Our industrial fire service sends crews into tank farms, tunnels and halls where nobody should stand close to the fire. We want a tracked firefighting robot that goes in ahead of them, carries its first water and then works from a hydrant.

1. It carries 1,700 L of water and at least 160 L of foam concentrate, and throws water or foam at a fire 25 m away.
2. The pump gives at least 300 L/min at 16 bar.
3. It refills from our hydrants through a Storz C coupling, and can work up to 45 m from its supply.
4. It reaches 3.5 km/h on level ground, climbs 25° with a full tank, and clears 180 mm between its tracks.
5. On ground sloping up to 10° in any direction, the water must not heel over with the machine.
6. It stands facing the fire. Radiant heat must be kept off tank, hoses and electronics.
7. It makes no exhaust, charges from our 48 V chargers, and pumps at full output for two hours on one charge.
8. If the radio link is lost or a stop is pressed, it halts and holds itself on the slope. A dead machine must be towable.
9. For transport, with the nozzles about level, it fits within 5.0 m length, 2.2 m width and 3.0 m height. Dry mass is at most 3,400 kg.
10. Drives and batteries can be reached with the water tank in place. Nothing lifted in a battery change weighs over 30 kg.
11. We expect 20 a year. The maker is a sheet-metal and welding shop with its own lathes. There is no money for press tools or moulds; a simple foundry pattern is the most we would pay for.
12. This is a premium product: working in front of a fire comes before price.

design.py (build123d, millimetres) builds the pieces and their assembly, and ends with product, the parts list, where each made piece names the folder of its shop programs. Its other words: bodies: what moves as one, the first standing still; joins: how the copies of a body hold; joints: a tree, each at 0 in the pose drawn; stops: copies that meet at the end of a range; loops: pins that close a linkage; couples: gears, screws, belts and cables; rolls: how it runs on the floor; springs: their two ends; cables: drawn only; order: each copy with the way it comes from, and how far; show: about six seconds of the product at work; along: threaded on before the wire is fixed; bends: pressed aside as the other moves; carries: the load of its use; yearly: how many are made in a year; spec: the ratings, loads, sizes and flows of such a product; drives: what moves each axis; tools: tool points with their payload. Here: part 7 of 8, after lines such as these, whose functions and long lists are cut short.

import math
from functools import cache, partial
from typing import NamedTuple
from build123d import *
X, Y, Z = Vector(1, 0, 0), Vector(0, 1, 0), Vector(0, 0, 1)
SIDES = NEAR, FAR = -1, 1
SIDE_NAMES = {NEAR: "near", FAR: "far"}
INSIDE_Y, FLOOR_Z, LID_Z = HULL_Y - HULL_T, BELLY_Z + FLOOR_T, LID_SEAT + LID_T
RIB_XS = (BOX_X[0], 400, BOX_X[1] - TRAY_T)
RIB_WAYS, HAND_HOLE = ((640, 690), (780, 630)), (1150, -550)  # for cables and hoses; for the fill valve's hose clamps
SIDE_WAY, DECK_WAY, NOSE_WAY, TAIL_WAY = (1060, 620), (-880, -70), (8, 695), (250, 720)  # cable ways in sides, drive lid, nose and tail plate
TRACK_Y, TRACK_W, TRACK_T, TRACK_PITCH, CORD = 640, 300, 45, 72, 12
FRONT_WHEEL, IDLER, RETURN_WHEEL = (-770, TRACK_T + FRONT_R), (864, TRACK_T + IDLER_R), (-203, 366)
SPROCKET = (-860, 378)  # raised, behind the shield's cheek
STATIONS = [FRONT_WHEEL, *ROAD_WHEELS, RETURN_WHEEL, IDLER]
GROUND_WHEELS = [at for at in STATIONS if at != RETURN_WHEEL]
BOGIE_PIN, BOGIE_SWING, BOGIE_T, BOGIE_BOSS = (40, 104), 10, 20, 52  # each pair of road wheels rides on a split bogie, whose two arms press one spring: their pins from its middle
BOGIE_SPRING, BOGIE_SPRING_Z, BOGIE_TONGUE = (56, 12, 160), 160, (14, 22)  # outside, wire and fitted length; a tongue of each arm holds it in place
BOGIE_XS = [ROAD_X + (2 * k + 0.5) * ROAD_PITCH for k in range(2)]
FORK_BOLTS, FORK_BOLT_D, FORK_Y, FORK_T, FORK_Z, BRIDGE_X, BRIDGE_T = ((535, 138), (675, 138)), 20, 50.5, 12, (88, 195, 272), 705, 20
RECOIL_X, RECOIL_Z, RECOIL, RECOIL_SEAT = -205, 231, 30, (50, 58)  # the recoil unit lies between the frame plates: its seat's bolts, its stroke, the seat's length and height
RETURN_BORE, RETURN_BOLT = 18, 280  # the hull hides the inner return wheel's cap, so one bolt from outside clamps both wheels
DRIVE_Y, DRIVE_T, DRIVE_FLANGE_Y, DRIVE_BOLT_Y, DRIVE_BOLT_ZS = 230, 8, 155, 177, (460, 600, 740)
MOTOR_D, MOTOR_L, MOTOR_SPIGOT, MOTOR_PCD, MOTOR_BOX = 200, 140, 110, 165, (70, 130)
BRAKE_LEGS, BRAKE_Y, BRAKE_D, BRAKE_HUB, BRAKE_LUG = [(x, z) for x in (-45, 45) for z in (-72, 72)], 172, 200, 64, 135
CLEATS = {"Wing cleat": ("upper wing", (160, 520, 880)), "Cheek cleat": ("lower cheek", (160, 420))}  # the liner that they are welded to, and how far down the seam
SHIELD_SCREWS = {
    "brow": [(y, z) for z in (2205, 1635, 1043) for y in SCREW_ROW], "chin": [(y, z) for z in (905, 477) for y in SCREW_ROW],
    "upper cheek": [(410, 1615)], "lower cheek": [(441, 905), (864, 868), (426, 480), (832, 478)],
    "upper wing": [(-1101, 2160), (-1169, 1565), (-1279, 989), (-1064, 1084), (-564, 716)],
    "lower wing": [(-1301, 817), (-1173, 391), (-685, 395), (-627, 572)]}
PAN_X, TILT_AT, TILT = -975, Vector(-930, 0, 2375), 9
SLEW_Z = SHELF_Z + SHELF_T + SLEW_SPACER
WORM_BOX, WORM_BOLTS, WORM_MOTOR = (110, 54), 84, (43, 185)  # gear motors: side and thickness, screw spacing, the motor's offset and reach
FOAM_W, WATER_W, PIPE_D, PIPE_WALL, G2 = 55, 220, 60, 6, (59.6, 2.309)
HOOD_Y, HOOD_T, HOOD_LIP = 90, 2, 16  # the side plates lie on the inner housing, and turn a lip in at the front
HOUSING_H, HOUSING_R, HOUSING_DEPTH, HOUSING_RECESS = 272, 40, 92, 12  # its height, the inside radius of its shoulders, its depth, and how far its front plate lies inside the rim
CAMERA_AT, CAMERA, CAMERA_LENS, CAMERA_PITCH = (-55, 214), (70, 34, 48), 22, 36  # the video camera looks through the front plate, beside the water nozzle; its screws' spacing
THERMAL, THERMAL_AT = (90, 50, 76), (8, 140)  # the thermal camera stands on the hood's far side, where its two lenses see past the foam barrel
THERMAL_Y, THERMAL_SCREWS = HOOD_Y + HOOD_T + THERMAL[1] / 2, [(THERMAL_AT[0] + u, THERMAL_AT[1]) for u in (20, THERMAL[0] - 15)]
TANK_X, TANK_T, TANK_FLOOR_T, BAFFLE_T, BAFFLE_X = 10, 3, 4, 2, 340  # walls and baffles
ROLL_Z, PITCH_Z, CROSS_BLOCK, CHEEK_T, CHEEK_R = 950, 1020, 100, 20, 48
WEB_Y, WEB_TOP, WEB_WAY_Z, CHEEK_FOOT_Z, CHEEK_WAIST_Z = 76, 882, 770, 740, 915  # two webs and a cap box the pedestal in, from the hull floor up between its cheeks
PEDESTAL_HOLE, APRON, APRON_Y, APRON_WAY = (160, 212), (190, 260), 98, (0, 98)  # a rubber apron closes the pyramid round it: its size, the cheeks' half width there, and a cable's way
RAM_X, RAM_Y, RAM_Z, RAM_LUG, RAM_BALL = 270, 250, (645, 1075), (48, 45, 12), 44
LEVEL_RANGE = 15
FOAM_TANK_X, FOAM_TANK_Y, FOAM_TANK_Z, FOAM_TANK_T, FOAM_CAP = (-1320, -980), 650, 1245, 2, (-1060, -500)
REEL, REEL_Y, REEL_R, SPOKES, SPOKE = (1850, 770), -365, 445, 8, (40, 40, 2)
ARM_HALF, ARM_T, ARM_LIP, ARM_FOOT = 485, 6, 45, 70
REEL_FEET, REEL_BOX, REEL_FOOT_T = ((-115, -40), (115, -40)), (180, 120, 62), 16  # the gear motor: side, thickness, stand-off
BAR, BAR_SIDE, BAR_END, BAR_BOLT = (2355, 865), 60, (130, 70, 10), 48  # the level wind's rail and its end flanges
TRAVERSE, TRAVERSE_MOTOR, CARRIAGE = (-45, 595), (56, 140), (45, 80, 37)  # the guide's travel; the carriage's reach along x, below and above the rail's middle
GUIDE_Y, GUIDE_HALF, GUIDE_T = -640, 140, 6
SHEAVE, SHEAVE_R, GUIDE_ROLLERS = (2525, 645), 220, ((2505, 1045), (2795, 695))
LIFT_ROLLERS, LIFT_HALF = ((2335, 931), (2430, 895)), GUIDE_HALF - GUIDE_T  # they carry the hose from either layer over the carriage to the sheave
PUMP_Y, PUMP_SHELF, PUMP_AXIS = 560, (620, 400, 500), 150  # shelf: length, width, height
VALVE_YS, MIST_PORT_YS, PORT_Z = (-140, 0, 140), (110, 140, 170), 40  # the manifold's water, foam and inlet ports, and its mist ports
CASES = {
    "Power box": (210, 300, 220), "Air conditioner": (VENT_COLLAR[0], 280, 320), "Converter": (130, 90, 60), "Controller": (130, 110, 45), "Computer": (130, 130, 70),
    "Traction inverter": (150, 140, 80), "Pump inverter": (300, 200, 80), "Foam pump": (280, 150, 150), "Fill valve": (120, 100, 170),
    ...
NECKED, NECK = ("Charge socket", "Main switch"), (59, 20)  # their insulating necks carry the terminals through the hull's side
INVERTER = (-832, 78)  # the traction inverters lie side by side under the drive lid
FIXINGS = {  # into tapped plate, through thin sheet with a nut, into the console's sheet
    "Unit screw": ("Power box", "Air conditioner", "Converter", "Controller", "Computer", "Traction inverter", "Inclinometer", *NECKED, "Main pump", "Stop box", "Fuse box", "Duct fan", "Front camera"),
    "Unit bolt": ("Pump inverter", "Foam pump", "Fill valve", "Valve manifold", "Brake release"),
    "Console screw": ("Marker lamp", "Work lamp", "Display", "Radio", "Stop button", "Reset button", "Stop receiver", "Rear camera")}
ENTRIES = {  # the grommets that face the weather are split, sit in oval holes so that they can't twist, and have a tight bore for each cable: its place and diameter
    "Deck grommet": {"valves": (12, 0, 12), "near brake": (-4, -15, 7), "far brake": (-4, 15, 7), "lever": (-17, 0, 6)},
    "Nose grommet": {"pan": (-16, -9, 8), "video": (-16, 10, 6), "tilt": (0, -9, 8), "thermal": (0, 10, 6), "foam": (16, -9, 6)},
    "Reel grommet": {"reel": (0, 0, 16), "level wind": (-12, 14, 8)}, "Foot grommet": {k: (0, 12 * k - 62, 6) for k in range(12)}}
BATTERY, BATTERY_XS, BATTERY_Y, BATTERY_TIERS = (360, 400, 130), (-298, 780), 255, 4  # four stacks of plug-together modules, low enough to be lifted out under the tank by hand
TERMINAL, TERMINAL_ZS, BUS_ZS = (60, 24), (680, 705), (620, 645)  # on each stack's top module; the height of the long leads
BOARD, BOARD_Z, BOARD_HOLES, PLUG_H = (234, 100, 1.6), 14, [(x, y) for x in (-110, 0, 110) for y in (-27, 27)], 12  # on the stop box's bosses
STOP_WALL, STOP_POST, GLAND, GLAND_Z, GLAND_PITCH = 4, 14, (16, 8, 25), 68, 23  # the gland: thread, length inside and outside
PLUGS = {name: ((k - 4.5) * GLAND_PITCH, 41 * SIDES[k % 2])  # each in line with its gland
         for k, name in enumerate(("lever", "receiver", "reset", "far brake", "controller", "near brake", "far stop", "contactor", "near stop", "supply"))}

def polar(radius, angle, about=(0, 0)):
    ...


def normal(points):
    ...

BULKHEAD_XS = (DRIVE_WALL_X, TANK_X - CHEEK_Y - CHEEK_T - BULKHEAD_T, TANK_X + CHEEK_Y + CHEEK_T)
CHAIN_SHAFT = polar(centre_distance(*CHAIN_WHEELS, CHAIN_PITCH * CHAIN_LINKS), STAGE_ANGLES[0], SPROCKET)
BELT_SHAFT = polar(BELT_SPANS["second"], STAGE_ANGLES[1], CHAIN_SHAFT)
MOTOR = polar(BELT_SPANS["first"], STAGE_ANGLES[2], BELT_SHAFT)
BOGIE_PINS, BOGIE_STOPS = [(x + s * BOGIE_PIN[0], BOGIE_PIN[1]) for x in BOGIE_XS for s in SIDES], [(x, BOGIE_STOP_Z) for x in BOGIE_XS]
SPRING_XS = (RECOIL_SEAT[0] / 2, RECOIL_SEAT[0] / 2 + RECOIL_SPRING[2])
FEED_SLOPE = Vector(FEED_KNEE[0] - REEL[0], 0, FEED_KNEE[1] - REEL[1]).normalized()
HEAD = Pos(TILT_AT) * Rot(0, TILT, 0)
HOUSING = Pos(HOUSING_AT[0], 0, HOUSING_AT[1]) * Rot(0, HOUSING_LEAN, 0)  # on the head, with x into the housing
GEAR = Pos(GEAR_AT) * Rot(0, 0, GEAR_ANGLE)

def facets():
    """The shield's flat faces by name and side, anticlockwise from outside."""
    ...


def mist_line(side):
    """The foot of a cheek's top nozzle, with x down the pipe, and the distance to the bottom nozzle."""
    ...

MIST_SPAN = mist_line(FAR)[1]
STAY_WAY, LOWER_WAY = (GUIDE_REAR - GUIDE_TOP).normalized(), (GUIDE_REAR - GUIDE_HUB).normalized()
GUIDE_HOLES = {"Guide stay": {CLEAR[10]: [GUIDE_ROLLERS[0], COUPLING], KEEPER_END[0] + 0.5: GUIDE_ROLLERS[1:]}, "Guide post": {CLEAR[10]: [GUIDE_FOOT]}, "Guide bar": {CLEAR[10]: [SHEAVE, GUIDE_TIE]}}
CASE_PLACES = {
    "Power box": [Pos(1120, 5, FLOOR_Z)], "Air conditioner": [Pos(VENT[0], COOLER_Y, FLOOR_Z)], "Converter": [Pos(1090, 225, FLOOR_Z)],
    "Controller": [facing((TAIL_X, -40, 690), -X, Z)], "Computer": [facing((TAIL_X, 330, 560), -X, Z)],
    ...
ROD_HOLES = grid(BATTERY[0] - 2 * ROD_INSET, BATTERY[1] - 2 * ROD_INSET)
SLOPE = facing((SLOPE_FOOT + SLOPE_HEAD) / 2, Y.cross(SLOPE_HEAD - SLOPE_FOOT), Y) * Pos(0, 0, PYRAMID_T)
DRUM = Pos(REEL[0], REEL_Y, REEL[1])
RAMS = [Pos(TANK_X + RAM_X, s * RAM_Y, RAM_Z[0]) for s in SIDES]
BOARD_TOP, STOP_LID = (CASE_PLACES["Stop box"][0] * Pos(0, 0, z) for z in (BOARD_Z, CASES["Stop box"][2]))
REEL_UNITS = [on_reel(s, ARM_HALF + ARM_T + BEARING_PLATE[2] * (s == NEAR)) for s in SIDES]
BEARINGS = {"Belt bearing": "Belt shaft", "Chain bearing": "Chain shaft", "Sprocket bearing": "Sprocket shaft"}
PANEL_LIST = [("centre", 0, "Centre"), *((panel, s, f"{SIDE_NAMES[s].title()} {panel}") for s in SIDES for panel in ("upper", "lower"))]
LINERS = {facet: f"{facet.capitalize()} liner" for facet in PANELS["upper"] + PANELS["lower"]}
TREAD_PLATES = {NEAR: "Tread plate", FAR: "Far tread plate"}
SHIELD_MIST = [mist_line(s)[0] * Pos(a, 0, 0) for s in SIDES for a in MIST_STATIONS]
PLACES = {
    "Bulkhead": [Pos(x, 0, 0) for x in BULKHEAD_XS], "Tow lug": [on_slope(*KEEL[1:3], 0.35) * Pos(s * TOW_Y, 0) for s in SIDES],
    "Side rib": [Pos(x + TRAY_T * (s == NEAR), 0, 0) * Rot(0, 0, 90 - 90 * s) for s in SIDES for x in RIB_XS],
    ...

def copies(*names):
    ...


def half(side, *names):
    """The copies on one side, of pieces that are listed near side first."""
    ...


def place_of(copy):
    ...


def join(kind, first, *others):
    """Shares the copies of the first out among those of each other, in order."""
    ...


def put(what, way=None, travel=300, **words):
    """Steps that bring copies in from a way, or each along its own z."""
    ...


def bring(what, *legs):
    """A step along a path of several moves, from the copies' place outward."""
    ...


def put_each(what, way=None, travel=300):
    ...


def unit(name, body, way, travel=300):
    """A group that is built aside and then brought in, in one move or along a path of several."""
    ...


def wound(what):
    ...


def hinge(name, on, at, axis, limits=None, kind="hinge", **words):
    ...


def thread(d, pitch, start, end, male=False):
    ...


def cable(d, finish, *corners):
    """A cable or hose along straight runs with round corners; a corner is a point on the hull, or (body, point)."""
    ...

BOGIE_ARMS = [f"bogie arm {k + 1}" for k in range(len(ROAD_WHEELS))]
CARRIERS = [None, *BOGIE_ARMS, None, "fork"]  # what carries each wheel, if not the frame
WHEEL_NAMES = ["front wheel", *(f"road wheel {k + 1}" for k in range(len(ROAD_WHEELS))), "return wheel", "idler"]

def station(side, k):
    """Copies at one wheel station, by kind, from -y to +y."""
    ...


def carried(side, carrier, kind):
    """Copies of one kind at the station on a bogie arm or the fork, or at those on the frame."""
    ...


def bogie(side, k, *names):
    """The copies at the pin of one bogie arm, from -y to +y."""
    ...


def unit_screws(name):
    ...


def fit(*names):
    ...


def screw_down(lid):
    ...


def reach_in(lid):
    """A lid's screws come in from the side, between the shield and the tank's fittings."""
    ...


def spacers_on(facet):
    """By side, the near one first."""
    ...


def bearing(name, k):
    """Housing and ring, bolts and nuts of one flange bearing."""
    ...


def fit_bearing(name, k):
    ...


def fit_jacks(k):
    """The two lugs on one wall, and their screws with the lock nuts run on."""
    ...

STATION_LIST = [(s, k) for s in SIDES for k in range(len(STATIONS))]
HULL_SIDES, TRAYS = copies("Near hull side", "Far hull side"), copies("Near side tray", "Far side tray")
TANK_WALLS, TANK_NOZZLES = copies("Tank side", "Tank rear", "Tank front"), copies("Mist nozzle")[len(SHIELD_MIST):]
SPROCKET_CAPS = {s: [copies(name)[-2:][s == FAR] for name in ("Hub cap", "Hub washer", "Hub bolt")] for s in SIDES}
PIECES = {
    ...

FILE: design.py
    **{name: {"bought": description, "material": material, "finish": finish, **words} for description, half_length, wheel, spindle in (
        ("spoked hose sheave 440 mm with spindle", GUIDE_HALF, "Sheave", "Sheave spindle"), ("conveyor roller 50 x 280 with tapped spindle", GUIDE_HALF + GUIDE_T, "Guide roller", "Roller spindle"),
        ("conveyor roller 50 x 268 with tapped spindle", GUIDE_HALF, "Lift roller", "Lift spindle"))
       for name, material, finish, words in ((wheel, "aluminium", "aluminium", {}), (spindle, "steel", "zinc steel", {"threads": [thread(10, 1.5, (0, 0, s * half_length), (0, 0, s * (half_length - 24))) for s in SIDES]}))}}

BODIES = {
    "hull": copies("Hull floor"),
    **{f"{SIDE_NAMES[s]} {WHEEL_NAMES[k]}": [c for kind in ("axle", "wheels", "inner rings", "caps", "washers", "bolts") for c in station(s, k)[kind]] for s, k in STATION_LIST},
    **{f"{SIDE_NAMES[s]} {name}": half(s, *pieces) + (SPROCKET_CAPS[s] if name == "sprocket" else []) for s in SIDES for name, pieces in (
        ("sprocket", ("Sprocket shaft", "Sprocket key", "Chain wheel key", "Chain wheel", "Sprocket hub", "Sprocket plate", "Sprocket bearing ring")),
        ("chain shaft", ("Chain shaft", "Pinion key", "Brake key", "Chain pinion", "Second pulley", "Brake drum", "Chain bearing ring")),
        ("belt shaft", ("Belt shaft", "Belt key", "Second pinion", "First pulley", "Belt bearing ring")), ("rotor", ("Motor rotor", "Motor pulley")),
        ("ram", ("Ram case",)), ("ram rod", ("Ram rod", "Ram gaiter")))},
    **{f"{SIDE_NAMES[s]} {name}": parts + carried(s, name, "housing") + carried(s, name, "outer rings") for s in SIDES for name, parts in (
        *((name, bogie(s, k, "Bogie arm", "Bogie boss", "Bogie bush")) for k, name in enumerate(BOGIE_ARMS)), ("fork", half(s, "Fork cheek", "Fork bridge", "Recoil rod", "Jack nut")))},
    "cross": copies("Pivot cross", "Pivot pin", "Cross pin"),
    "tank": copies("Tank floor", "Tank roof", "Roof strip", "Tank side", "Tank front", "Tank rear", "Cross baffle", "Long baffle", "Hatch neck", "Hatch gasket", "Hatch lid", "Hatch stud", "Wing nut", "Breather", "Hatch filler", "Tank stud", "Tank washer", "Tank nut",
                   "Tank socket", "Level sensor", "Suction elbow", "Tank valve", "Swirl plate", "Drain socket", "Drain cock", "Fill strainer",
                   "Cradle side", "Cradle end", "Cradle arm", "Cradle rib", "Cradle tie", "Cradle tab", "Pivot boss", "Mist plug", "Inclinometer")
            + TANK_NOZZLES + unit_screws("Inclinometer") + half(FAR, "Pivot bush", "Ram ball", "Ram bolt", "Ram nut", "Ram lug"),
    "turntable": copies("Turntable", "Slew inner ring", "Table screw", "Pan output", "Yoke cheek", "Tilt bush", "Tilt motor") + ["Turret key-1"] + half(FAR, "Worm screw"),
    "head": copies("Tilt shaft", "Tilt hub", "Tilt pin", "Tilt output", "Carrier cheek", "Foam pipe", "Water pipe", "Hose union", "Hose elbow", "Turret coupling", "Hose ferrule",
                   "Hood housing", "Hood front", "Hood side", "Far hood side", "Hood screw", "Hood stud", "Hood nut", "Thermal camera", "Video camera", "Camera screw", "Lens screw",
                   "Water nozzle", "Foam valve", "Foam nozzle", "Barrel flange", "Foam barrel", "Barrel ring", "Foam screen", "Barrel screw", "Ring screw") + ["Turret key-2"],
    "guide": copies("Traverse carriage", "Sheave bracket", "Bracket bolt", *GUIDE_HOLES, "Guide rung", "Sheave spindle", "Roller spindle", "Keeper spindle", "Lift spindle", "Coupling clip", "Hose coupling", "Guide bolt", "Guide nut"),
    "reel": copies("Spoke", "Reel rim", "Reel core", "Reel tube", "Gooseneck", "Hose", "Hub disc", "Water stub", "Drive stub", "Reel key", "Reel output", "Reel bearing ring", "Swivel rotor"),
    "sheave": copies("Sheave"), "top roller": copies("Guide roller"), "rear roller": copies("Keeper roller"), "first lift roller": ["Lift roller-1"], "second lift roller": ["Lift roller-2"]}

# Steel is MAG welded, stainless TIG welded, and the two together with 309 wire; the hatch, vent and deck gaskets, the lids' seals and the apron are bonded with contact adhesive.
# Of swivel, level transmitter and mist nozzles only the bare body is welded, and seals and inserts are screwed in afterwards
# The wheels turn both ways, so hub and return bolts are tightened to 190 N m in thread-locking compound
JOINS = [
    *join("weld", "Hull floor", HULL_SIDES, "Bulkhead", "Tail plate", "Tow lug"), *join("weld", HULL_SIDES, "Tail plate", "Ram beam", TRAYS), *join("weld", "Side rib", TRAYS, HULL_SIDES),
    *join("weld", "Tail stay", "Tail plate", HULL_SIDES, copies("Side rib")[len(RIB_XS) - 1::len(RIB_XS)]),
    *join("weld", copies("Cover strip")[:2], TRAYS), *join("weld", copies("Cover strip")[2:], "Side rib"),
    *[pair for wall in HULL_SIDES for pair in join("weld", [wall], "Bulkhead")], *join("weld", "Pedestal cheek", copies("Bulkhead")[1:]), *join("weld", "Pump shelf", "Tail plate"),
    *[pair for web in copies("Pedestal web") for pair in join("weld", [web], "Hull floor", "Pedestal cheek", copies("Bulkhead")[1:])],
    *join("weld", half(NEAR, "Ram lug"), "Ram beam"), *join("weld", "Pyramid", "Middle lid", "Valve bracket"), *join("weld", "Pyramid front", "Battery lid"), *join("press", "Slope nut", "Pyramid"),
    *join("weld", "Pedestal cap", "Pedestal cheek", "Pedestal web"), *join("glue", "Pedestal apron", "Pyramid"), *join("glue", "Deck gasket", HULL_SIDES), *join("glue", "Nose seal", "Hull floor"),
    *join("glue", "Lid seal", copies("Drive lid", "Battery lid", "Rear lid")), *join("glue", "Pyramid seal", "Pyramid front"), *join("glue", copies("Foot seal", "Tail seal"), "Console foot"),
    *join("weld", copies("Fill elbow", "Pipe saddle"), "Near side cover"), *join("weld", copies("Fill elbow", "Pipe saddle"), "Fill pipe"), *join("weld", "Nut strip", "Hull floor"),
    *[pair for member in copies("Cross member") for pair in join("weld", [member], "Frame plate")], *join("weld", "Frame plate", "Track beam"),
    *join("weld", "End cap", copies("Cross member") * 2, "Lashing eye"), *join("weld", "Fork cheek", "Fork bridge"),
    *[pair for s, k in STATION_LIST for pair in join("weld", station(s, k)["housing"],
                                                     bogie(s, BOGIE_ARMS.index(CARRIERS[k]), "Bogie arm") if CARRIERS[k] in BOGIE_ARMS else half(s, "Fork cheek" if CARRIERS[k] else "Frame plate"))],
    *join("weld", "Bogie boss", "Bogie arm"), *join("press", "Bogie boss", "Bogie bush"),
    *join("press", "Wheel bearing outer ring", "Wheel housing"), *[pair for s, k in STATION_LIST for pair in join("press", station(s, k)["inner rings"], station(s, k)["axle"])],
    *join("weld", "Sprocket hub", "Sprocket plate"), *join("press", "Sprocket shaft", "Chain wheel", "Sprocket bearing ring", "Sprocket hub"), *join("press", "Chain shaft", "Chain pinion", "Second pulley", "Brake drum", "Chain bearing ring"),
    *join("weld", "Jack lug", [wall for s in SIDES for wall in (f"{SIDE_NAMES[s].title()} drive plate-1", *half(s, "Bearing cover"))]),
    *join("press", "Belt shaft", "Second pinion", "First pulley", "Belt bearing ring"), *join("press", "Motor rotor", "Motor pulley"), *join("glue", "Vent gasket", "Near hull side"),
    *join("weld", "Mast post", copies("Near mast bracket", "Far mast bracket"), "Centre liner", "Turret shelf", "Mast link"), *[pair for rung in copies("Mast rung") for pair in join("weld", [rung], "Mast post")],
    *join("weld", "Mast beam", "Mast link", "Mast strut", "Upper wing liner"), *join("weld", "Mast strut", "Turret shelf"), *join("weld", "Mast stay", "Upper wing liner"),
    *join("weld", "Centre liner", copies("Near mast bracket", "Far mast bracket"), "Upper cheek liner", "Lower cheek liner"),
    *join("weld", "Upper cheek liner", "Upper wing liner", "Lower cheek liner"), *[pair for name, (facet, _) in CLEATS.items() for pair in join("weld", name, LINERS[facet])],
    *[pair for facet in SHIELD_SCREWS for pair in join("weld", spacers_on(facet), LINERS.get(facet, "Centre liner"))], *join("weld", copies("Mist nozzle")[:len(SHIELD_MIST)], "Mist pipe"), *join("weld", "Mist cap", "Mist pipe"),
    *join("crimp", "Mist union", "Mist pipe"), *join("weld", "Fill union", "Fill pipe"), *join("weld", "Foam socket", "Foam tank back"),
    *join("weld", "Turntable", "Yoke cheek"), *join("press", "Tilt bush", "Yoke cheek"), *join("weld", "Carrier cheek", "Tilt hub", "Foam pipe", "Water pipe", "Hood housing", "Hood front"), *join("press", "Tilt pin", "Tilt hub"),
    *join("weld", "Hood front", "Hood housing"), *join("weld", "Hood stud", copies("Hood side", "Far hood side")), *join("weld", "Hose union", copies("Foam pipe", "Water pipe"), "Hose elbow"),
    *join("weld", "Tank floor", TANK_WALLS, "Cross baffle", "Long baffle"), *join("weld", copies("Tank stud", "Tank socket", "Drain socket", "Swirl plate"), "Tank floor"),
    *join("weld", "Tank roof", TANK_WALLS[:3], "Cross baffle", ["Long baffle-1"]), *join("weld", "Roof strip", "Tank roof", "Tank side", "Tank front", ["Cross baffle-1", "Long baffle-2"]),
    *join("weld", copies("Hatch neck", "Hatch stud"), "Tank roof"),
    *[pair for wall in copies("Tank side") for pair in join("weld", [wall], TANK_WALLS[2:], "Cross baffle")], *join("weld", "Long baffle", TANK_WALLS[2:]), *join("weld", copies("Breather", "Hatch filler"), "Hatch lid"), *join("glue", "Hatch gasket", "Hatch lid"),
    *join("weld", TANK_NOZZLES, ["Tank side-1", "Tank rear-1", "Tank side-2"]), *join("weld", "Level sensor", "Tank rear"), *join("weld", "Mist plug", TANK_NOZZLES[:1]),
    *[pair for end in copies("Cradle end") for pair in join("weld", [end], "Cradle side", "Cradle rib")], *join("weld", "Cradle arm", "Cradle side", "Cradle rib"), *join("weld", "Cradle tab", "Cradle side"),
    *join("weld", half(FAR, "Ram lug"), copies("Cradle arm")[1::2]), *join("press", "Pivot bush", copies("Pedestal cheek", "Pivot boss")), *join("press", "Cross pin", "Pivot cross"),
    *join("weld", "Pivot boss", "Cradle rib"), *[pair for tie in copies("Cradle tie") for pair in join("weld", [tie], "Cradle rib")],
    *join("weld", "Foam tank shell", "Foam tank floor", "Foam tank end"), *join("weld", "Filler cap", "Foam tank shell"), *join("weld", "Foam tank floor", "Foam tank end"),
    *join("weld", "Foam tank back", "Foam tank floor", "Foam tank shell", "Foam tank end"),
    *join("weld", "Console post", "Console foot", "Console shell", "Console panel"), *join("weld", "Console shell", "Console end", "Console strip", "Console pod"),
    *join("weld", "Spoke", "Reel rim", "Hub disc"), *join("weld", "Hub disc", "Reel core"), *join("weld", "Spoke", [c for s in SIDES for rims in [half(s, "Reel rim")] for c in rims[-1:] + rims[:-1]]),
    *join("weld", "Reel tube", "Hub disc", "Water stub", "Drive stub", "Gooseneck"), *join("press", "Reel bearing ring", copies("Water stub", "Drive stub")),
    *join("weld", "Guide stay", "Guide post", "Guide bar"), *join("weld", "Guide rung", "Guide post"),
    *join("clamp", "Coupling clip", "Hose coupling"), *join("weld", "Feed pipe", "Swivel body", "Feed elbow"), *join("weld", "Feed bracket", "Near hull side", "Near side tray", half(NEAR, "Side rib")[-1:])]

JOINTS, COUPLES, STOPS, SPRINGS = [], [], [], []
for s in SIDES:
    name, sprocket = SIDE_NAMES[s], half(s, "Sprocket plate")[0]
    for shaft, (x, z), y in (("sprocket", SPROCKET, TRACK_Y), ("chain shaft", CHAIN_SHAFT, DRIVE_Y), ("belt shaft", BELT_SHAFT, DRIVE_Y), ("rotor", MOTOR, DRIVE_Y)):
        JOINTS.append(hinge(f"{name} {shaft}", "hull", (x, s * y, z), -Y))
    for k, (arm, (x, z)) in enumerate(zip(BOGIE_ARMS, BOGIE_PINS)):
        JOINTS.append(hinge(f"{name} {arm}", "hull", (x, s * TRACK_Y, z), -Y * SIDES[k % 2], (0, BOGIE_SWING)))
        STOPS += [{"joint": f"{name} {arm}", "at": 0, "between": [*bogie(s, k, "Bogie arm"), half(s, "Bogie stop")[k // 2]]},
                  {"joint": f"{name} {arm}", "at": BOGIE_SWING, "between": [*carried(s, arm, "housing"), half(s, "Frame plate")[0]]}]
    for k, (spring, x) in enumerate(zip(half(s, "Bogie spring"), BOGIE_XS)):
        SPRINGS.append({"copy": spring, **{end: [f"{name} {arm}", [x + h * BOGIE_SPRING[2] / 2, s * TRACK_Y, BOGIE_SPRING_Z]] for end, arm, h in zip(("from", "to"), BOGIE_ARMS[2 * k:], SIDES)}})
    SPRINGS.append({"copy": half(s, "Recoil spring")[0], **{end: [body, [RECOIL_X + x, s * TRACK_Y, RECOIL_Z]] for end, body, x in zip(("from", "to"), ("hull", f"{name} fork"), SPRING_XS)}})
    JOINTS.append(hinge(f"{name} fork", "hull", (BRIDGE_X, s * TRACK_Y, RECOIL_Z), X, (-RECOIL, 0), "slide"))
    STOPS += [{"joint": f"{name} fork", "at": end, "between": half(s, "Recoil rod", "Recoil seat")} for end in (-RECOIL, 0)]
    for wheel, carrier, (x, z) in zip(WHEEL_NAMES, CARRIERS, STATIONS):
        JOINTS.append(hinge(f"{name} {wheel}", f"{name} {carrier}" if carrier else "hull", (x, s * TRACK_Y, z), -Y))
    for follows, drive, pieces in (("chain shaft", "sprocket", ("Chain pinion", "Chain wheel", "Chain")), ("belt shaft", "chain shaft", ("Second pinion", "Second pulley", "Second belt")),
                                   ("rotor", "belt shaft", ("Motor pulley", "First pulley", "First belt"))):
        COUPLES.append({"follows": f"{name} {follows}", "drive": f"{name} {drive}", "between": half(s, *pieces[:2]), "belt": half(s, pieces[2])[0]})
    for k, wheel in enumerate(WHEEL_NAMES):
        COUPLES.append({"follows": f"{name} {wheel}", "drive": f"{name} sprocket", "between": [station(s, k)["wheels"][0], sprocket], "belt": half(s, "Track")[0]})
    foot = (TANK_X + RAM_X, s * RAM_Y, RAM_Z[0])
    JOINTS += [hinge(f"{name} ram", "hull", foot, Z, (-8, 8), "ball"), hinge(f"{name} ram rod", f"{name} ram", foot, Z, (-80, 80), "slide")]
# The rams' stroke gives the tank its full range about either axis alone, and 12 degrees in any direction between them
# Beyond 25 degrees of pan the controller keeps the nozzles above -10 degrees, clear of the shield
JOINTS += [
    hinge("tank roll", "hull", (TANK_X, 0, ROLL_Z), X, (-LEVEL_RANGE, LEVEL_RANGE), moves="cross"), hinge("tank pitch", "cross", (TANK_X, 0, PITCH_Z), Y, (-LEVEL_RANGE, LEVEL_RANGE), moves="tank"),
    hinge("pan", "hull", (PAN_X, 0, SLEW_Z), Z, (-45, 45), moves="turntable"), hinge("tilt", "turntable", TILT_AT, Y, (-20 - TILT, 70 - TILT), moves="head"), hinge("reel", "hull", DRUM.position, Y),
    hinge("traverse", "hull", (BAR[0], GUIDE_Y, BAR[1]), Y, TRAVERSE, "slide", moves="guide"),
    *(hinge(name, "guide", (x, GUIDE_Y, z), Y) for name, (x, z) in zip(("sheave", "top roller", "rear roller", "first lift roller", "second lift roller"), (SHEAVE, *GUIDE_ROLLERS, *LIFT_ROLLERS)))]


def bearings_at(side, k, end):
    return [station(side, k)[kind][end] for kind in ("outer rings", "inner rings")]


def wheel_steps(stations):
    return [step for kind in ("wheels", "caps", "washers", "bolts") for step in put([c for s in SIDES for k in stations for c in station(s, k)[kind]], travel=80)]


def return_steps():
    """With the hull on: the inner bearing, then the inner wheel with its cap, are slid in over the frame, and all the rest goes on from outside."""
    order, k = [], STATIONS.index(RETURN_WHEEL)
    for s in SIDES:
        here = station(s, k)
        inner, outer = (0, 1)[::s]
        way_out = [X * 260, Z * 30, Y * s * 400]
        order += bring(bearings_at(s, k, inner), Y * -s * 30, *way_out)
        order += unit(f"{SIDE_NAMES[s]} inner return wheel", put([here["wheels"][inner]]) + put([here["caps"][inner]], travel=80), way_out) + put(here["axle"], travel=240)
        order += put(bearings_at(s, k, outer), travel=60) + put_each([here["wheels"][outer], here["caps"][outer], *here["washers"]], travel=80) + put(here["bolts"], travel=RETURN_BOLT + 20)
    return order


def undercarriage_steps():
    order = put("Cross member", Z)
    for s in SIDES:
        inner, outer = half(s, "Frame plate")[::s]
        order += put([inner], s * Y, 200) + put(half(s, "Frame spacer"), s * Y) + put([outer], s * Y) + put(carried(s, None, "housing"), s * Y) + put(half(s, "Track beam"), Z)
        order += put(half(s, "End cap"), s * Y) + put(half(s, "Lashing eye"), s * Y)
    for s in SIDES:
        order += bring(half(s, "Recoil seat", "Recoil rod", "Recoil spring"), X * -285, Z * -185) + put(half(s, "Seat bolt"), travel=40)
        arms = [put(bogie(s, k, "Bogie arm"), Z) + put(bogie(s, k, "Bogie boss") + carried(s, name, "housing"), Y)
                + [step for h, bush in zip(SIDES, bogie(s, k, "Bogie bush")) for step in put([bush], h * Y, 40)] + put(bogie(s, k, "Bogie pin"), Y, 100) for k, name in enumerate(BOGIE_ARMS)]
        for spring, front, rear in zip(half(s, "Bogie spring"), arms[::2], arms[1::2]):  # the arms are jacked up against their spring before the stop goes in
            order += unit(f"{spring.lower()} set", front + put([spring], X, 40) + unit(f"{spring.lower()} rear arm", rear, X, 60), -Z, 150)
        order += put(half(s, "Bogie bolt"), travel=40) + put(half(s, "Bogie stop"), -Z, 40) + put(half(s, "Stop bolt"), travel=40)
        (inner, outer), (front_nut, rear_nut) = half(s, "Fork cheek")[::s], half(s, "Jack nut")
        fork = put([inner], Z) + put(half(s, "Fork bridge"), s * Y) + put([outer], s * Y) + put(carried(s, "fork", "housing"), s * Y)
        order += put([front_nut], X, 130) + unit(f"{SIDE_NAMES[s]} fork set", fork, X, 350) + bring([rear_nut], X * 75, Z * 150)
        order += put(half(s, "Fork guide"), travel=30) + put(half(s, "Fork bolt"), travel=170) + put(half(s, "Fork nut"), travel=40)
    ground = [STATIONS.index(at) for at in GROUND_WHEELS]
    rings = [[ring for s in SIDES for k in ground for ring in bearings_at(s, k, end)] for end in (0, 1)]
    order += put(rings[0], travel=40) + put("Wheel axle", Y, 240) + put(rings[1], travel=60)
    return order + wheel_steps(ground[1:])


def hull_steps():
    order = put("Hull floor", Z) + put("Near hull side", -Y) + put("Far hull side", Y) + put("Bulkhead", Z, 600) + put("Ram beam", Z, 400) + put(half(NEAR, "Ram lug"), Z)
    order += put("Pedestal web", Z, 600) + put("Pedestal cheek", Z) + put("Pedestal cap", Z)
    order += put("Nut strip", X, 100) + put("Tow lug", travel=80) + put("Tail plate", X) + put("Pump shelf", X)
    for s in SIDES:
        tray = put([TRAYS[s == FAR]], Z) + put([copies("Cover strip")[s == FAR]], Z)
        order += put(half(s, "Side rib"), s * Y, 500) + unit(f"{SIDE_NAMES[s]} tray", tray, -Z) + put(half(s, "Tail stay"), s * Y, 500) + put([copies("Cover strip")[2 + (s == FAR)]], travel=40)
    order += put("Feed bracket", -Y, 500) + put(half(NEAR, "Pivot bush")[:1], X, 30) + put(half(NEAR, "Pivot bush")[1:], -X, 30)
    return order + put(copies("Side grommet", "Rib grommet", "Tail grommet", "Reel grommet", "Tray plug"), travel=30) + put("Vent gasket", travel=30)


def drive_steps():
    order = []
    for s in SIDES:
        cover = put(half(s, "Bearing cover"), Z) + fit_jacks(2 + s) + fit_bearing("Chain bearing", 2 + s) + fit_bearing("Belt bearing", 2 + s)
        order += put(bearing("Sprocket bearing", 2 + s)[1], travel=60) + unit(f"{SIDE_NAMES[s]} bearing cover", cover, s * Y, 100) + put(half(s, "Window bolt"), travel=30)
    for shaft, key, wheels, slide in (("Sprocket shaft", "Chain wheel key", ("Chain wheel",), 250), ("Chain shaft", "Pinion key", ("Second pulley", "Chain pinion"), 80),
                                      ("Belt shaft", "Belt key", ("First pulley", "Second pinion"), 70)):
        for s in SIDES:
            body = put(half(s, shaft), Z) + put(half(s, key), Z, 30) + put_each(half(s, *wheels), (-s if shaft == "Sprocket shaft" else s) * Y, 400)
            order += unit(f"{SIDE_NAMES[s]} {shaft.lower()} set", body, [Y * -s * slide, Z * 700])
    for parts, _, nuts in (bearing("Sprocket bearing", 2 + s) for s in SIDES):
        order += put(parts, travel=260) + put(nuts, travel=40)
    # The endless belts are hung over the shafts' free ends and rolled onto their pulleys, and the tracks are levered on with the idlers run in
    order += wound("Chain") + wound("Second belt")
    for s in SIDES:
        body = put(f"{SIDE_NAMES[s].title()} drive plate", Z) + fit_jacks(1 + s) + [step for name in BEARINGS for step in fit_bearing(name, 1 + s)]
        body += put(half(s, "Brake plate"), -s * Y) + put(half(s, "Brake washer"), travel=20) + put(half(s, "Brake bolt"), travel=40)
        body += put(half(s, "Motor case", "Motor rotor"), -s * Y) + put(half(s, "Motor washer"), travel=20) + put(half(s, "Motor bolt"), travel=40) + put(half(s, "Motor pulley"), s * Y, 70)
        order += unit(f"{SIDE_NAMES[s]} drive", body, [Y * -s * 179, Z * 700]) + put(half(s, "Drive shim"), Z, 400) + put(half(s, "Drive bolt"), travel=30)
    for s in SIDES:
        order += bring(half(s, "Brake key"), Z * 6, Y * -s * 80, Z * 300) + put(half(s, "Brake drum"), -s * Y, 88) + put(half(s, "Sprocket key"), Z, 40)
        sprocket = put(half(s, "Sprocket hub"), Z) + put(half(s, "Sprocket plate"), Y)
        order += unit(f"{SIDE_NAMES[s]} sprocket set", sprocket, s * Y) + put_each(SPROCKET_CAPS[s], travel=80)
    return order + wound("First belt") + wheel_steps([0])


def stack_steps(stacks, *way_out):
    """Each module is lowered over its stack's rods from above the deck."""
    order, lower, rods = [], BATTERY_TIERS - 1, len(ROD_HOLES)
    for k in stacks:
        for module in copies("Battery module")[lower * k:][:lower] + [f"Head module-{k + 1}"]:
            order += bring([module], Z * (LID_Z + 5 - place_of(module).position.Z), *way_out)
        order += put(copies("Battery nut")[rods * k:][:rods], travel=40)
    return order


def electrics_steps():
    box = put("Stop box", Z) + put("Stop board", Z) + put("Board screw", travel=20) + put("Cable gland", travel=30) + put("Stop lid", Z) + put("Stop lid screw", travel=20)
    order = bring("Air conditioner", Y * 20, Z * 600) + put(unit_screws("Air conditioner"), travel=350) + unit("stop circuit", box, Z, 600) + put(unit_screws("Stop box"), travel=120)
    order += put(copies("Duct grommet", "Air grommet", "Nose grommet"), travel=30)
    for s in SIDES:
        order += bring(half(s, "Traction inverter"), Z * 90, Y * -s * INVERTER[1], Z * 500) + bring(unit_screws("Traction inverter")[4 * (s == FAR):][:4], Z * 100, Y * -s * INVERTER[1], Z * 500)
    order += bring("Duct fan", X * 50, Z * 600) + bring(unit_screws("Duct fan"), X * 120, Z * 600) + fit("Fuse box", "Converter", "Controller", "Computer", "Power box", *NECKED, "Front camera")
    order += put("Battery rod", travel=600) + stack_steps((2, 3), Z * 300)
    return order + fit("Pump inverter", "Foam pump", "Fill valve") + put("Main pump") + put(unit_screws("Main pump"), travel=400)


def tread_steps():
    return [step for s in SIDES for step in put_each(copies(TREAD_PLATES[s]) + half(s, "Port gasket", "Port cover"), s * Y, 100) + put(half(s, "Tread screw", "Port screw"), travel=16)]


def deck_steps():
    order = [step for s in SIDES for step in put(half(s, "Ram case", "Ram rod", "Ram gaiter") + copies("Ram ball")[s == FAR::2], Z, 400)]
    order += put(half(NEAR, "Ram bolt"), travel=100) + put(half(NEAR, "Ram nut"), travel=30) + put("Deck gasket", Z, 30) + put("Nose seal", Z, 30) + put("Nose lid", Z)
    cover = unit("slope cover", put_each(copies("Slope cover", "Slope knob", "Knob nut"), travel=30), Plane(SLOPE).z_dir, 40)
    middle = put("Pyramid", Z) + put("Valve bracket", Z, 60) + put("Slope nut", travel=20) + put("Middle lid", -Z) + put("Slope gasket", travel=30) + cover + put("Slope screw", travel=20)
    order += unit("middle deck", middle, Z, 400) + screw_down("middle") + put("Pedestal apron", Z, 200) + unit("rear deck", put("Rear lid", Z) + put(["Lid seal-3"], Z, 30), Z) + screw_down("rear")
    gear = put("Pressure reducer", Z) + put(copies("Fill cock", "Cock lever"), -Plane(GEAR).x_dir, 200) + put("Pressure gauge", Z, 30)
    order += unit("fill gear", gear, Z) + put("Cock screw", travel=25)
    near_cover = put("Near side cover", Z) + put(copies("Fill elbow", "Pipe saddle"), Z) + put("Fill pipe", Z) + put("Fill union", travel=40)
    order += unit("near housing", near_cover, Z) + put("Far side cover", Z) + put("Cover screw", travel=30)
    foam_tank = put("Foam tank floor", Z) + put("Foam tank end", Z) + put("Foam tank shell", Z, 500) + put("Foam tank back", X) + put("Filler cap", Z) + put_each(copies("Foam socket", "Foam cock"), travel=40)
    return order + unit("foam tank", foam_tank, Z, 500) + screw_down("nose") + put("Foam tank screw", travel=30) + bring("Foam tank nut", Z * -12, X * 250, Z * 200)


def service_steps():
    """What is opened for service goes on last, from the far side under the tank."""
    aside = Y * 1500
    valves = put("Drive lid", Z) + fit("Valve manifold", "Brake release") + put("Deck grommet", travel=30) + put(["Lid seal-1"], Z, 30)
    order = unit("valve deck", valves, [Z * 70, X * 290, aside]) + reach_in("drive") + stack_steps((0, 1), aside)
    order += unit("battery deck", put("Battery lid", Z) + put("Pyramid front", Z) + put(["Lid seal-2", "Pyramid seal-1"], Z, 30), [Z * 10, X * -15, aside])
    return order + reach_in("battery")


def tank_steps():
    cradle = put("Cradle rib", Z) + put("Pivot boss", travel=40) + put("Cradle tie", Z) + put("Cradle end", Z) + put("Cradle arm", Z) + put("Cradle side", Z) + put(copies("Cradle tab")[::2], -X, 60) + put(copies("Cradle tab")[1::2], X, 60) + put(half(FAR, "Ram lug"), -Z)
    cradle += put(half(FAR, "Pivot bush")[:1], Y, 30) + put(half(FAR, "Pivot bush")[1:], -Y, 30) + fit("Inclinometer")
    order = put("Pivot cross", Z) + put(["Pivot pin-1"], -X) + put(["Cross pin-1"], -Y, 150) + unit("cradle", cradle, Z)
    order += put(["Pivot pin-2"], -Y) + put(["Cross pin-2"], -X, 150) + put(half(FAR, "Ram bolt"), travel=100)
    order += [step for s, nut in zip(SIDES, half(FAR, "Ram nut")) for step in bring([nut], Y * -s * 30, X * 150, Z * 300)]
    tank = put("Tank floor", Z) + put(copies("Tank stud", "Tank socket", "Drain socket"), -Z) + put("Swirl plate", Z) + put("Cross baffle", Z, 900) + put("Long baffle", Z, 900)
    tank += [step for wall, way in zip(TANK_WALLS, (-Y, Y, X, -X)) for step in put([wall], way)] + put_each(copies("Roof strip", "Tank roof"), Z)
    tank += put(copies("Hatch neck", "Hatch stud"), Z) + put(TANK_NOZZLES + copies("Level sensor")) + put("Mist plug", travel=30)
    tank += unit("hatch", put("Hatch lid", Z) + put(copies("Breather", "Hatch filler"), Z) + put("Hatch gasket", -Z), Z) + put("Wing nut", travel=40)
    order += unit("water tank", tank, Z) + put("Tank washer", travel=30) + put("Tank nut", travel=30) + bring("Fill strainer", Z * -50, Y * -900) + bring("Suction elbow", Z * -50, Y * -900)
    return order + bring("Tank valve", X * 30, Y * -900) + put("Drain cock", travel=30)


def shield_steps():
    mast = put(copies("Near mast bracket", "Far mast bracket"), Z) + put(["Mast post-1"], -Y) + put("Mast rung", Y) + put(["Mast post-2"], Y) + put("Mast link", X) + put("Mast beam", X)
    mast += put("Mast strut", X) + put("Turret shelf", Z) + put("Centre liner", -X)
    for facet in ("upper cheek", "upper wing", "lower cheek"):
        for s in SIDES:
            out, cleats = normal(facets()[facet, s]), half(s, *(name for name, (on_liner, _) in CLEATS.items() if on_liner == facet))
            mast += unit(f"{SIDE_NAMES[s]} {facet} set", put(half(s, LINERS[facet]), Z) + put(cleats, -out, 100), out) if cleats else put(half(s, LINERS[facet]), out)
    mast += [step for s in SIDES for step in put(half(s, "Mast stay"), -s * Y, 80)]
    loose = spacers_on("lower wing")
    order = unit("mast", mast + put([copy for copy in copies("Shield spacer") if copy not in loose], travel=60), -X, 1200) + put("Mast bolt", travel=40)
    for s, spacers in zip(SIDES, (loose[:len(loose) // 2], loose[len(loose) // 2:])):
        order += unit(f"{SIDE_NAMES[s]} wing liner", put(half(s, "Lower wing liner"), Z) + put(spacers, travel=60), normal(facets()["lower wing", s]))
    return order + put("Liner screw", travel=30)


def skin_steps():
    order = put("Centre shield", -X)
    for panel, s, name in PANEL_LIST[1:]:
        way = normal(facets()[f"{panel} cheek", s])
        if panel == "upper":
            nozzles, line = copies("Mist nozzle")[:len(SHIELD_MIST)][3 * (s == FAR):][:3], -Plane(mist_line(s)[0]).x_dir
            spray = put(half(s, "Mist pipe"), Z) + put_each(nozzles[::-1], line, MIST_SPAN + 100) + put(half(s, "Mist cap"))
            order += unit(f"{name.lower()} panel", put(f"{name} shield", Z) + unit(f"{SIDE_NAMES[s]} spray", spray, way, 150) + put(half(s, "Mist screw"), travel=30), way)
        else:
            order += put(f"{name} shield", way)
    order += [step for s in SIDES for union in half(s, "Mist union") for step in bring([union], Plane(place_of(union)).z_dir * 30, X * 900, Y * s * 400)]
    return order + put("Shield screw", travel=30)

def turret_steps():
    yoke = put("Turntable", Z) + put("Yoke cheek", Z) + put(["Tilt bush-1"], Y, 20) + put(["Tilt bush-2"], -Y, 20) + put(["Turret key-1"], X, 30)
    order = put("Slew spacer", Z) + put(copies("Slew outer ring", "Slew inner ring"), Z) + put("Slew screw", travel=30) + unit("yoke", yoke, Z) + put("Table screw", travel=40)
    order += put(copies("Pan motor", "Pan output"), -Z, 80) + put(half(NEAR, "Worm screw"), travel=70)
    ahead, up = -Plane(HEAD).x_dir, Plane(HEAD).z_dir
    face = Plane(HEAD * HOUSING)
    carrier = put("Tilt hub", Z) + put(["Carrier cheek-1"], -Y) + put(copies("Foam pipe", "Water pipe"), Y) + put(["Carrier cheek-2"], Y) + put("Hose union", -ahead) + put("Hose elbow", -ahead)
    carrier += put("Hood front", ahead) + put("Hood housing", face.z_dir)
    for s, name in zip(SIDES, ("Hood side", "Far hood side")):
        plate = put(name, Z) + put(half(s, "Hood stud"), travel=30) + (put("Thermal camera", Y) + put("Camera screw", travel=30)) * (s == FAR)
        carrier += unit(name.lower() + " set", plate, s * Y, 100) + put(half(s, "Hood screw"), travel=30)
        carrier += [step for nut in copies("Hood nut")[s == FAR::2] for step in bring([nut], Y * -s * 16, ahead * -300)]
    carrier += bring("Video camera", face.x_dir * 95, face.z_dir * 150) + put("Lens screw", travel=30)
    order += unit("carrier", carrier, Z) + unit("tilt axle", put("Tilt shaft", Z) + put(["Turret key-2"], up, 30), Y) + put("Tilt pin", ahead, 80)
    order += put(copies("Tilt motor", "Tilt output"), Y, 100) + put(half(FAR, "Worm screw"), travel=70)
    order += [step for pair in zip(copies("Turret coupling"), copies("Hose ferrule")) for step in put(list(pair), travel=40)]
    order += put_each(copies("Water nozzle", "Foam valve", "Foam nozzle", "Barrel flange"), travel=80) + put("Barrel screw", travel=40)
    return order + put_each(copies("Foam barrel", "Foam screen", "Barrel ring"), ahead) + put("Ring screw", travel=25)


def rear_steps():
    console = put("Console foot", Z) + put("Console post", Z) + put("Console shell", X) + put("Console panel", X) + put("Console pod", Z) + put("Console strip", Y, 1200)
    console += put(["Console end-1"], -Y) + put(["Console end-2"], Y) + put("Pod grommet", travel=30) + put("Foot grommet", travel=20) + fit(*FIXINGS["Console screw"])
    console += bring("Console floor", Z * -60, X * 400) + put("Console grommet", -Z, 30) + put(copies("Floor screw", "Clip screw"), travel=30) + put("Foot seal", Z, 30) + put("Tail seal", X, 30)
    drum = put("Reel core", Z) + put("Reel tube", Y, 900) + put("Gooseneck", Plane(PLACES["Gooseneck"][0]).x_dir)
    for s, stub in zip(SIDES, ("Water stub", "Drive stub")):
        drum += put(half(s, "Hub disc"), s * Y) + put(stub, s * Y) + put(half(s, "Spoke"), s * Y) + put(half(s, "Reel rim"), s * Y)
    plate = put("Bearing plate", -Y) + put("Plate bolt", travel=40) + put("Plate nut", travel=20)
    near_arm, far_arm = (unit(f"{SIDE_NAMES[s]} arm", put(f"{SIDE_NAMES[s].title()} reel arm", Z) + plate * (s == NEAR) + fit_bearing("Reel bearing", k), s * Y) for k, s in enumerate(SIDES))
    guide = put(copies("Traverse axis", "Traverse carriage"), Z) + put("Sheave bracket", X) + put(copies("Lift roller", "Lift spindle"), Z) + put("Bracket bolt", travel=30)
    near_frame, far_frame = (put(half(s, "Guide stay"), Z) + put(half(s, "Guide post"), -Z) + put(half(s, "Guide bar"), -LOWER_WAY) for s in SIDES)
    frame = near_frame + put("Guide rung", Y) + put(copies("Keeper roller", "Keeper spindle"), Y, 100) + unit("far guide side", far_frame, Y, 100)
    guide += put(copies("Sheave", "Sheave spindle"), -Z, 400) + unit("guide frame", frame, X, 500)
    guide += put(copies("Guide roller", "Roller spindle"), Z, 100) + put("Coupling clip", X, 200) + put("Guide bolt", travel=55) + put("Guide nut", travel=25) + bring("Hose coupling", Y * 80, Z * 50, X * 300)
    reel = drum + wound("Hose") + near_arm + unit("hose guide", guide, X) + far_arm + put("Bar bolt", travel=30)
    reel += put("Reel key", X, 30) + put(copies("Reel motor", "Reel output"), Y, 150) + put("Reel motor bolt", travel=110) + put("Reel motor nut", travel=20)
    feed = put("Feed pipe", Z) + put(copies("Swivel body", "Swivel rotor"), -FEED_SLOPE) + put("Feed elbow", -X) + put(["Feed nut-1"], Y, 70)
    order = unit("reel unit", reel, X) + [step for s in SIDES for step in bring(half(s, "Arm bolt"), X * 110, Y * s * 90, Z * 600)] + put("Arm nut", travel=20)
    order += unit("feed", feed, -Y) + put_each(["Feed nut-2", "Feed union-1"], travel=50)
    return order, unit("console", console, Z) + put("Foot screw", travel=30)


REEL_STEPS, CONSOLE_STEPS = rear_steps()
ORDER = [
    *undercarriage_steps(), *unit("hull weldment", hull_steps() + tread_steps(), Z, 700), *put("Cross bolt", travel=50), *put("Cross nut", travel=30), *drive_steps(), *return_steps(), *wound("Track"),
    *electrics_steps(), *REEL_STEPS, *deck_steps(), *CONSOLE_STEPS, *tank_steps(), *shield_steps(), *turret_steps(), *skin_steps(), *service_steps()]


def face_of(name, k=0, x=0, y=0):
    """A point on the face of a bought unit that lies away from its feet."""
    return (CASE_PLACES[name][k] * Pos(x, y, CASES[name][2])).position


def level(point, x=None, y=None, z=None):
    """The point with some of its coordinates changed."""
    return Vector(*[old if new is None else new for old, new in zip(point, (x, y, z))])


def rising(point, z):
    """Up from a point, to that height."""
    return [point, level(point, z=z)]


def plug(name):
    """From a plug of the stop board out through its gland."""
    top = (BOARD_TOP * Pos(*PLUGS[name], BOARD[2] + PLUG_H)).position
    return [*rising(top, FLOOR_Z + GLAND_Z), level(top, y=255, z=FLOOR_Z + GLAND_Z)]


def from_board(name, z, shift=38):
    """On from the gland and up to that height, shifted clear of the pump inverter's leads."""
    *inside, foot = plug(name)
    return [*inside, *rising(foot, 410), *rising(level(foot, x=foot.X + shift, z=490), z)]


def on(body, place, *points):
    return [(body, (place * Pos(point)).position) for point in points]


def duct(y, z):
    """Forward through the bulkheads in one lane."""
    return [Vector(BULKHEAD_XS[-1] + 60, y, z), Vector(BULKHEAD_XS[0] - 25, y, z)]


def entry(grommet, name):
    """A cable's diameter, and where it passes a sealed entry."""
    a, b, d = ENTRIES[grommet][name]
    return d, (PLACES[grommet][0] * Pos(a, b)).position


def down_to_inverter(side, x, y, z):
    """From a lane in the drive bay."""
    end = Vector(x, side * 35, face_of("Traction inverter").Z)
    return [Vector(x, y, z), Vector(x, y, 520), *rising(end, 430)[::-1]]


def power_cables():
    cables, box_top = [], face_of("Power box").Z
    for s in SIDES:
        lane = s * (BATTERY_Y - BATTERY[1] / 2 - 13)
        for k, (z, bus, finish) in enumerate(zip(TERMINAL_ZS, BUS_ZS, (MINUS, PLUS))):
            front, rear = (Vector(x + TERMINAL[0] / 2, lane, z) for x in BATTERY_XS)
            cables += [cable(14, finish, front, level(front, x=180), level(front, x=420, z=bus), *rising(Vector(1045 + 25 * k, lane, box_top), bus)[::-1]),
                       cable(14, finish, rear, *rising(Vector(1100 + 25 * k, lane, box_top), z)[::-1]),
                       cable(16, finish, *rising(Vector(1155 + 28 * k, s * 12, box_top), bus - 5), *down_to_inverter(s, -840 - 30 * k, s * 12, bus - 5))]
        for y, d, finish in ((106, 14, PHASE), (123, 14, PHASE), (140, 14, PHASE), (157, 6, SIGNAL)):
            end = Vector(MOTOR[0] - MOTOR_BOX[0] / 2, s * y, MOTOR[1] + MOTOR_BOX[1] - 16)
            cables.append(cable(d, finish, *rising(Vector(-790, s * (y - 14), face_of("Traction inverter").Z), end.Z), end))
    inverter = face_of("Pump inverter") + X * CASES["Pump inverter"][0] / 2
    for k, finish in enumerate((MINUS, PLUS)):
        start, end = Vector(SIDE_WAY[0] - 10 + 20 * k, 135, box_top), level(inverter, y=690 + 22 * k, z=SIDE_WAY[1])
        cables.append(cable(16, finish, *rising(start, SIDE_WAY[1]), level(end, x=start.X), end))
        socket, switch = ((CASE_PLACES[name][0] * Pos(lane * (2 * k - 1), 0, -NECK[1])).position for name, lane in zip(NECKED, (9, 12.5)))
        cables.append(cable(16, finish, socket, level(socket, x=socket.X + 16 * k, y=22 * k - 60), level(socket, x=1225, y=22 * k - 60)))
        cables.append(cable(24, PLUS, switch, level(switch, x=1310, y=100), level(switch, x=1225, y=100)))
    for k in range(3):
        y, z = polar(11, 90 + 120 * k, RIB_WAYS[1])
        cables.append(cable(16, PHASE, level(inverter, y=y, z=z), Vector(1720 + 30 * k, y, z), Vector(1720 + 30 * k, PUMP_Y + math.sqrt(115 ** 2 - (PUMP_SHELF[2] + PUMP_AXIS - z) ** 2), z)))
    for d, start, end, z in ((10, face_of("Power box", 0, -40, -120), face_of("Air conditioner", 0, -90, 100), 660), (12, face_of("Power box", 0, 0, 125), face_of("Converter", 0, 57), 560)):
        cables.append(cable(d, SHEATH, *rising(start, z), *rising(end, z)[::-1]))
    foam_pump, lane = level(face_of("Foam pump", 0, CASES["Foam pump"][0] / 2), z=SIDE_WAY[1]), -RIB_WAYS[1][0]
    cables.append(cable(12, SHEATH, *rising(face_of("Power box", 0, -85, -105), SIDE_WAY[1] - 8), Vector(SIDE_WAY[0] - 8, -620, SIDE_WAY[1] - 8), Vector(900, lane, foam_pump.Z), Vector(200, lane, foam_pump.Z), foam_pump + X * 90, foam_pump))
    reel_motor = (REEL_UNITS[1] * Pos(-58, -170, REEL_BOX[2] + REEL_BOX[1] / 2)).position
    return cables + [cable(16, SHEATH, *rising(face_of("Power box", 0, 80, 110), TAIL_WAY[1]), Vector(1200, *TAIL_WAY), Vector(1500, *TAIL_WAY), reel_motor - X * 160, reel_motor)]


def control_cables():
    controller, computer, converter = face_of("Controller"), face_of("Computer"), face_of("Converter", 0, -57, -25)

    def from_controller(y, z):
        return [level(controller, y=y - 30, z=z), level(controller, x=1250, y=y - 30, z=z), Vector(1050, y, z)]

    def from_computer(y, z, port):
        return [level(computer, y=port, z=605), Vector(1220, port, 605), Vector(1220, y, z)]

    def to_turret(name, finish, source, *rest):
        """Out through the nose, and up the mast in front of the foam tank."""
        d, way = entry("Nose grommet", name)
        x, y = FOAM_TANK_X[0] - 35 + way.Z - NOSE_WAY[1], 48 + 10 * list(ENTRIES["Nose grommet"]).index(name)
        return cable(d, finish, *source(way.Y, way.Z), *rising(level(way, x=x), 830), *rising(Vector(x, y, 1000), 1380), Vector(-1125, y, 1480), Vector(-1050, y, 1950), *rest)

    *supply, foot = plug("supply")
    fuses = [face_of("Fuse box", 0, x, y) for x, y in ((-19, 22), (-18, -20), (18, -20))]
    cables = [cable(12, SHEATH, *rising(converter, 420), *rising(fuses[0], 420)[::-1]),
              cable(8, SHEATH, *supply, *rising(level(foot, y=232, z=fuses[0].Z), foot.Z)[::-1]),
              cable(12, SHEATH, *rising(fuses[1], 638), level(fuses[1], y=-8, z=638), level(controller, y=-8, z=638)),
              cable(8, SHEATH, *rising(fuses[2], 530), level(fuses[2], y=300, z=530), level(computer, y=300, z=530)),
              cable(6, SIGNAL, *from_board("contactor", 550), *rising(face_of("Power box", 0, 30, 140), 550)[::-1]),
              cable(6, SIGNAL, *from_board("controller", 745), Vector(1250, 5, 745), level(controller, y=5, z=745)),
              cable(6, SHEATH, *from_controller(-24, 720), Vector(560, -24, 720), *rising(Vector(450, -80, 485), 720)[::-1], Vector(300, -45, 485), face_of("Duct fan", 0, 45, 45)),
              cable(6, SIGNAL, level(computer, y=270, z=600), Vector(1254, 270, 600), Vector(1254, 5, 655), level(controller, y=5, z=655)),
              cable(6, SIGNAL, level(controller, y=-80, z=640), *rising(face_of("Power box", 0, 90, -85), 640)[::-1])]
    for s in SIDES:
        coil, cam = (Vector(CHAIN_SHAFT[0] + BRAKE_LUG, s * BRAKE_Y, CHAIN_SHAFT[1] + z) for z in (-14, 14))
        cables.append(cable(7, SHEATH, *from_board(f"{SIDE_NAMES[s]} brake", 765 + 5 * s), Vector(1020, 30, 765 + 5 * s), Vector(960, s * 24, 668), *duct(s * 24, 668), level(coil, y=s * 24, z=668), level(coil, y=s * 90), coil))
        lever = (CASE_PLACES["Brake release"][0] * Pos(CASES["Brake release"][0] / 2, -s * 12, 30)).position
        way = level(entry("Deck grommet", f"{SIDE_NAMES[s]} brake")[1], z=950)
        cables.append(cable(7, SHEATH, lever, lever + Y * 50, level(lever, y=-200, z=way.Z), level(lever, y=way.Y, z=way.Z), *rising(level(way, z=770), way.Z)[::-1], level(cam, y=s * 110, z=770), level(cam, y=s * 110), cam))
        cables.append(cable(8, SIGNAL, *from_controller(s * 8, 668), *down_to_inverter(s, -895, s * 8, 668)))
        cables.append(cable(10, SHEATH, *from_controller(s * 16, 735), Vector(520, s * 16, 735), Vector(520, s * RAM_Y, 770), *on(f"{SIDE_NAMES[s]} ram", RAMS[s == FAR], (120, 0, 125))))
    for s, name, u, y, w in ((NEAR, "video", *(HOUSING * Pos(HOUSING_RECESS + HOOD_T + CAMERA[0], *CAMERA_AT)).position), (FAR, "thermal", THERMAL_AT[0] + THERMAL[0], THERMAL_Y, THERMAL_AT[1])):
        bow = s * max(110, y + 10)
        cables.append(to_turret(name, SIGNAL, partial(from_computer, port=290 + 8 * s), Vector(-900, bow, 2000), ("turntable", Vector(-850, y, 2200)), *on("head", HEAD, (u + 70, y, w), (u, y, w))))
    pan_motor, tilt_motor = (PLACES[f"{axis} motor"][0] * Pos(WORM_MOTOR[0], -WORM_MOTOR[1], WORM_BOX[1] / 2) for axis in ("Pan", "Tilt"))
    valves, lever = (entry("Deck grommet", name)[1] for name in ("valves", "lever"))
    switch = (CASE_PLACES["Brake release"][0] * Pos(-40, CASES["Brake release"][1] / 2 - 1, 30)).position
    cables += [to_turret("pan", SHEATH, from_controller, *on("hull", pan_motor, (0, -60, 110), (0, -60, 0), (0, 0, 0))),
               to_turret("tilt", SHEATH, from_controller, Vector(-900, 130, 1940), *on("turntable", tilt_motor, (0, -150, 0), (0, 0, 0))),
               to_turret("foam", SHEATH, from_controller, Vector(-880, 260, 2030), Vector(-900, 230, 2240), *on("head", HEAD, (-185, 70, -45), (-185, 70, FOAM_W - 46))),
               cable(12, SHEATH, *from_controller(-24, 686), *duct(-24, 686), level(valves, x=-780, z=686), *rising(level(valves, z=686), 925), Vector(-780, VALVE_YS[1], 925), Vector(-715, VALVE_YS[1], 925)),
               cable(6, STOP, *from_board("lever", 790, 0), level(plug("lever")[-1], y=-24, z=790), Vector(700, -24, 790), Vector(600, -24, 705), *duct(-24, 705), Vector(-780, -24, 705),
                     *rising(level(lever, z=705), 985), level(lever, x=-835, z=985), Vector(-835, switch.Y, 985), level(switch, x=-835), switch),
               cable(6, SIGNAL, *from_computer(0, 718, 314), Vector(-960, 0, 718), *on("hull", CASE_PLACES["Front camera"][0], (0, 0, -200), (0, 0, 0)))]
    inclinometer = face_of("Inclinometer")
    cables.append(cable(6, SIGNAL, *from_controller(24, 705), *rising(Vector(TANK_X, 24, 705), WEB_WAY_Z), *rising(Vector(TANK_X, APRON_WAY[1], WEB_WAY_Z), 930), ("tank", inclinometer + Vector(60, 50, -90)), ("tank", inclinometer + Y * 50), ("tank", inclinometer)))
    way, level_wind = entry("Reel grommet", "level wind")[1], Vector(BAR[0], REEL_Y + ARM_HALF + 90, BAR[1] - TRAVERSE_MOTOR[0] / 2)
    cables.append(cable(8, SHEATH, level(controller, y=-8, z=way.Z), level(way, x=1262, y=-8), level(way, x=1262), level(way, x=1420), Vector(1500, 148, 400), Vector(2250, 148, 750), *rising(level_wind, 770)[::-1]))
    valve = level(face_of("Fill valve", 0, -48, 49), z=SIDE_WAY[1] + 10)
    cables.append(cable(8, SHEATH, level(controller, y=-88, z=valve.Z + 40), Vector(1230, -88, valve.Z + 40), *(level(valve, x=SIDE_WAY[0] + 8, y=y) for y in (-300, -520)), level(valve, y=-570), valve))
    return cables
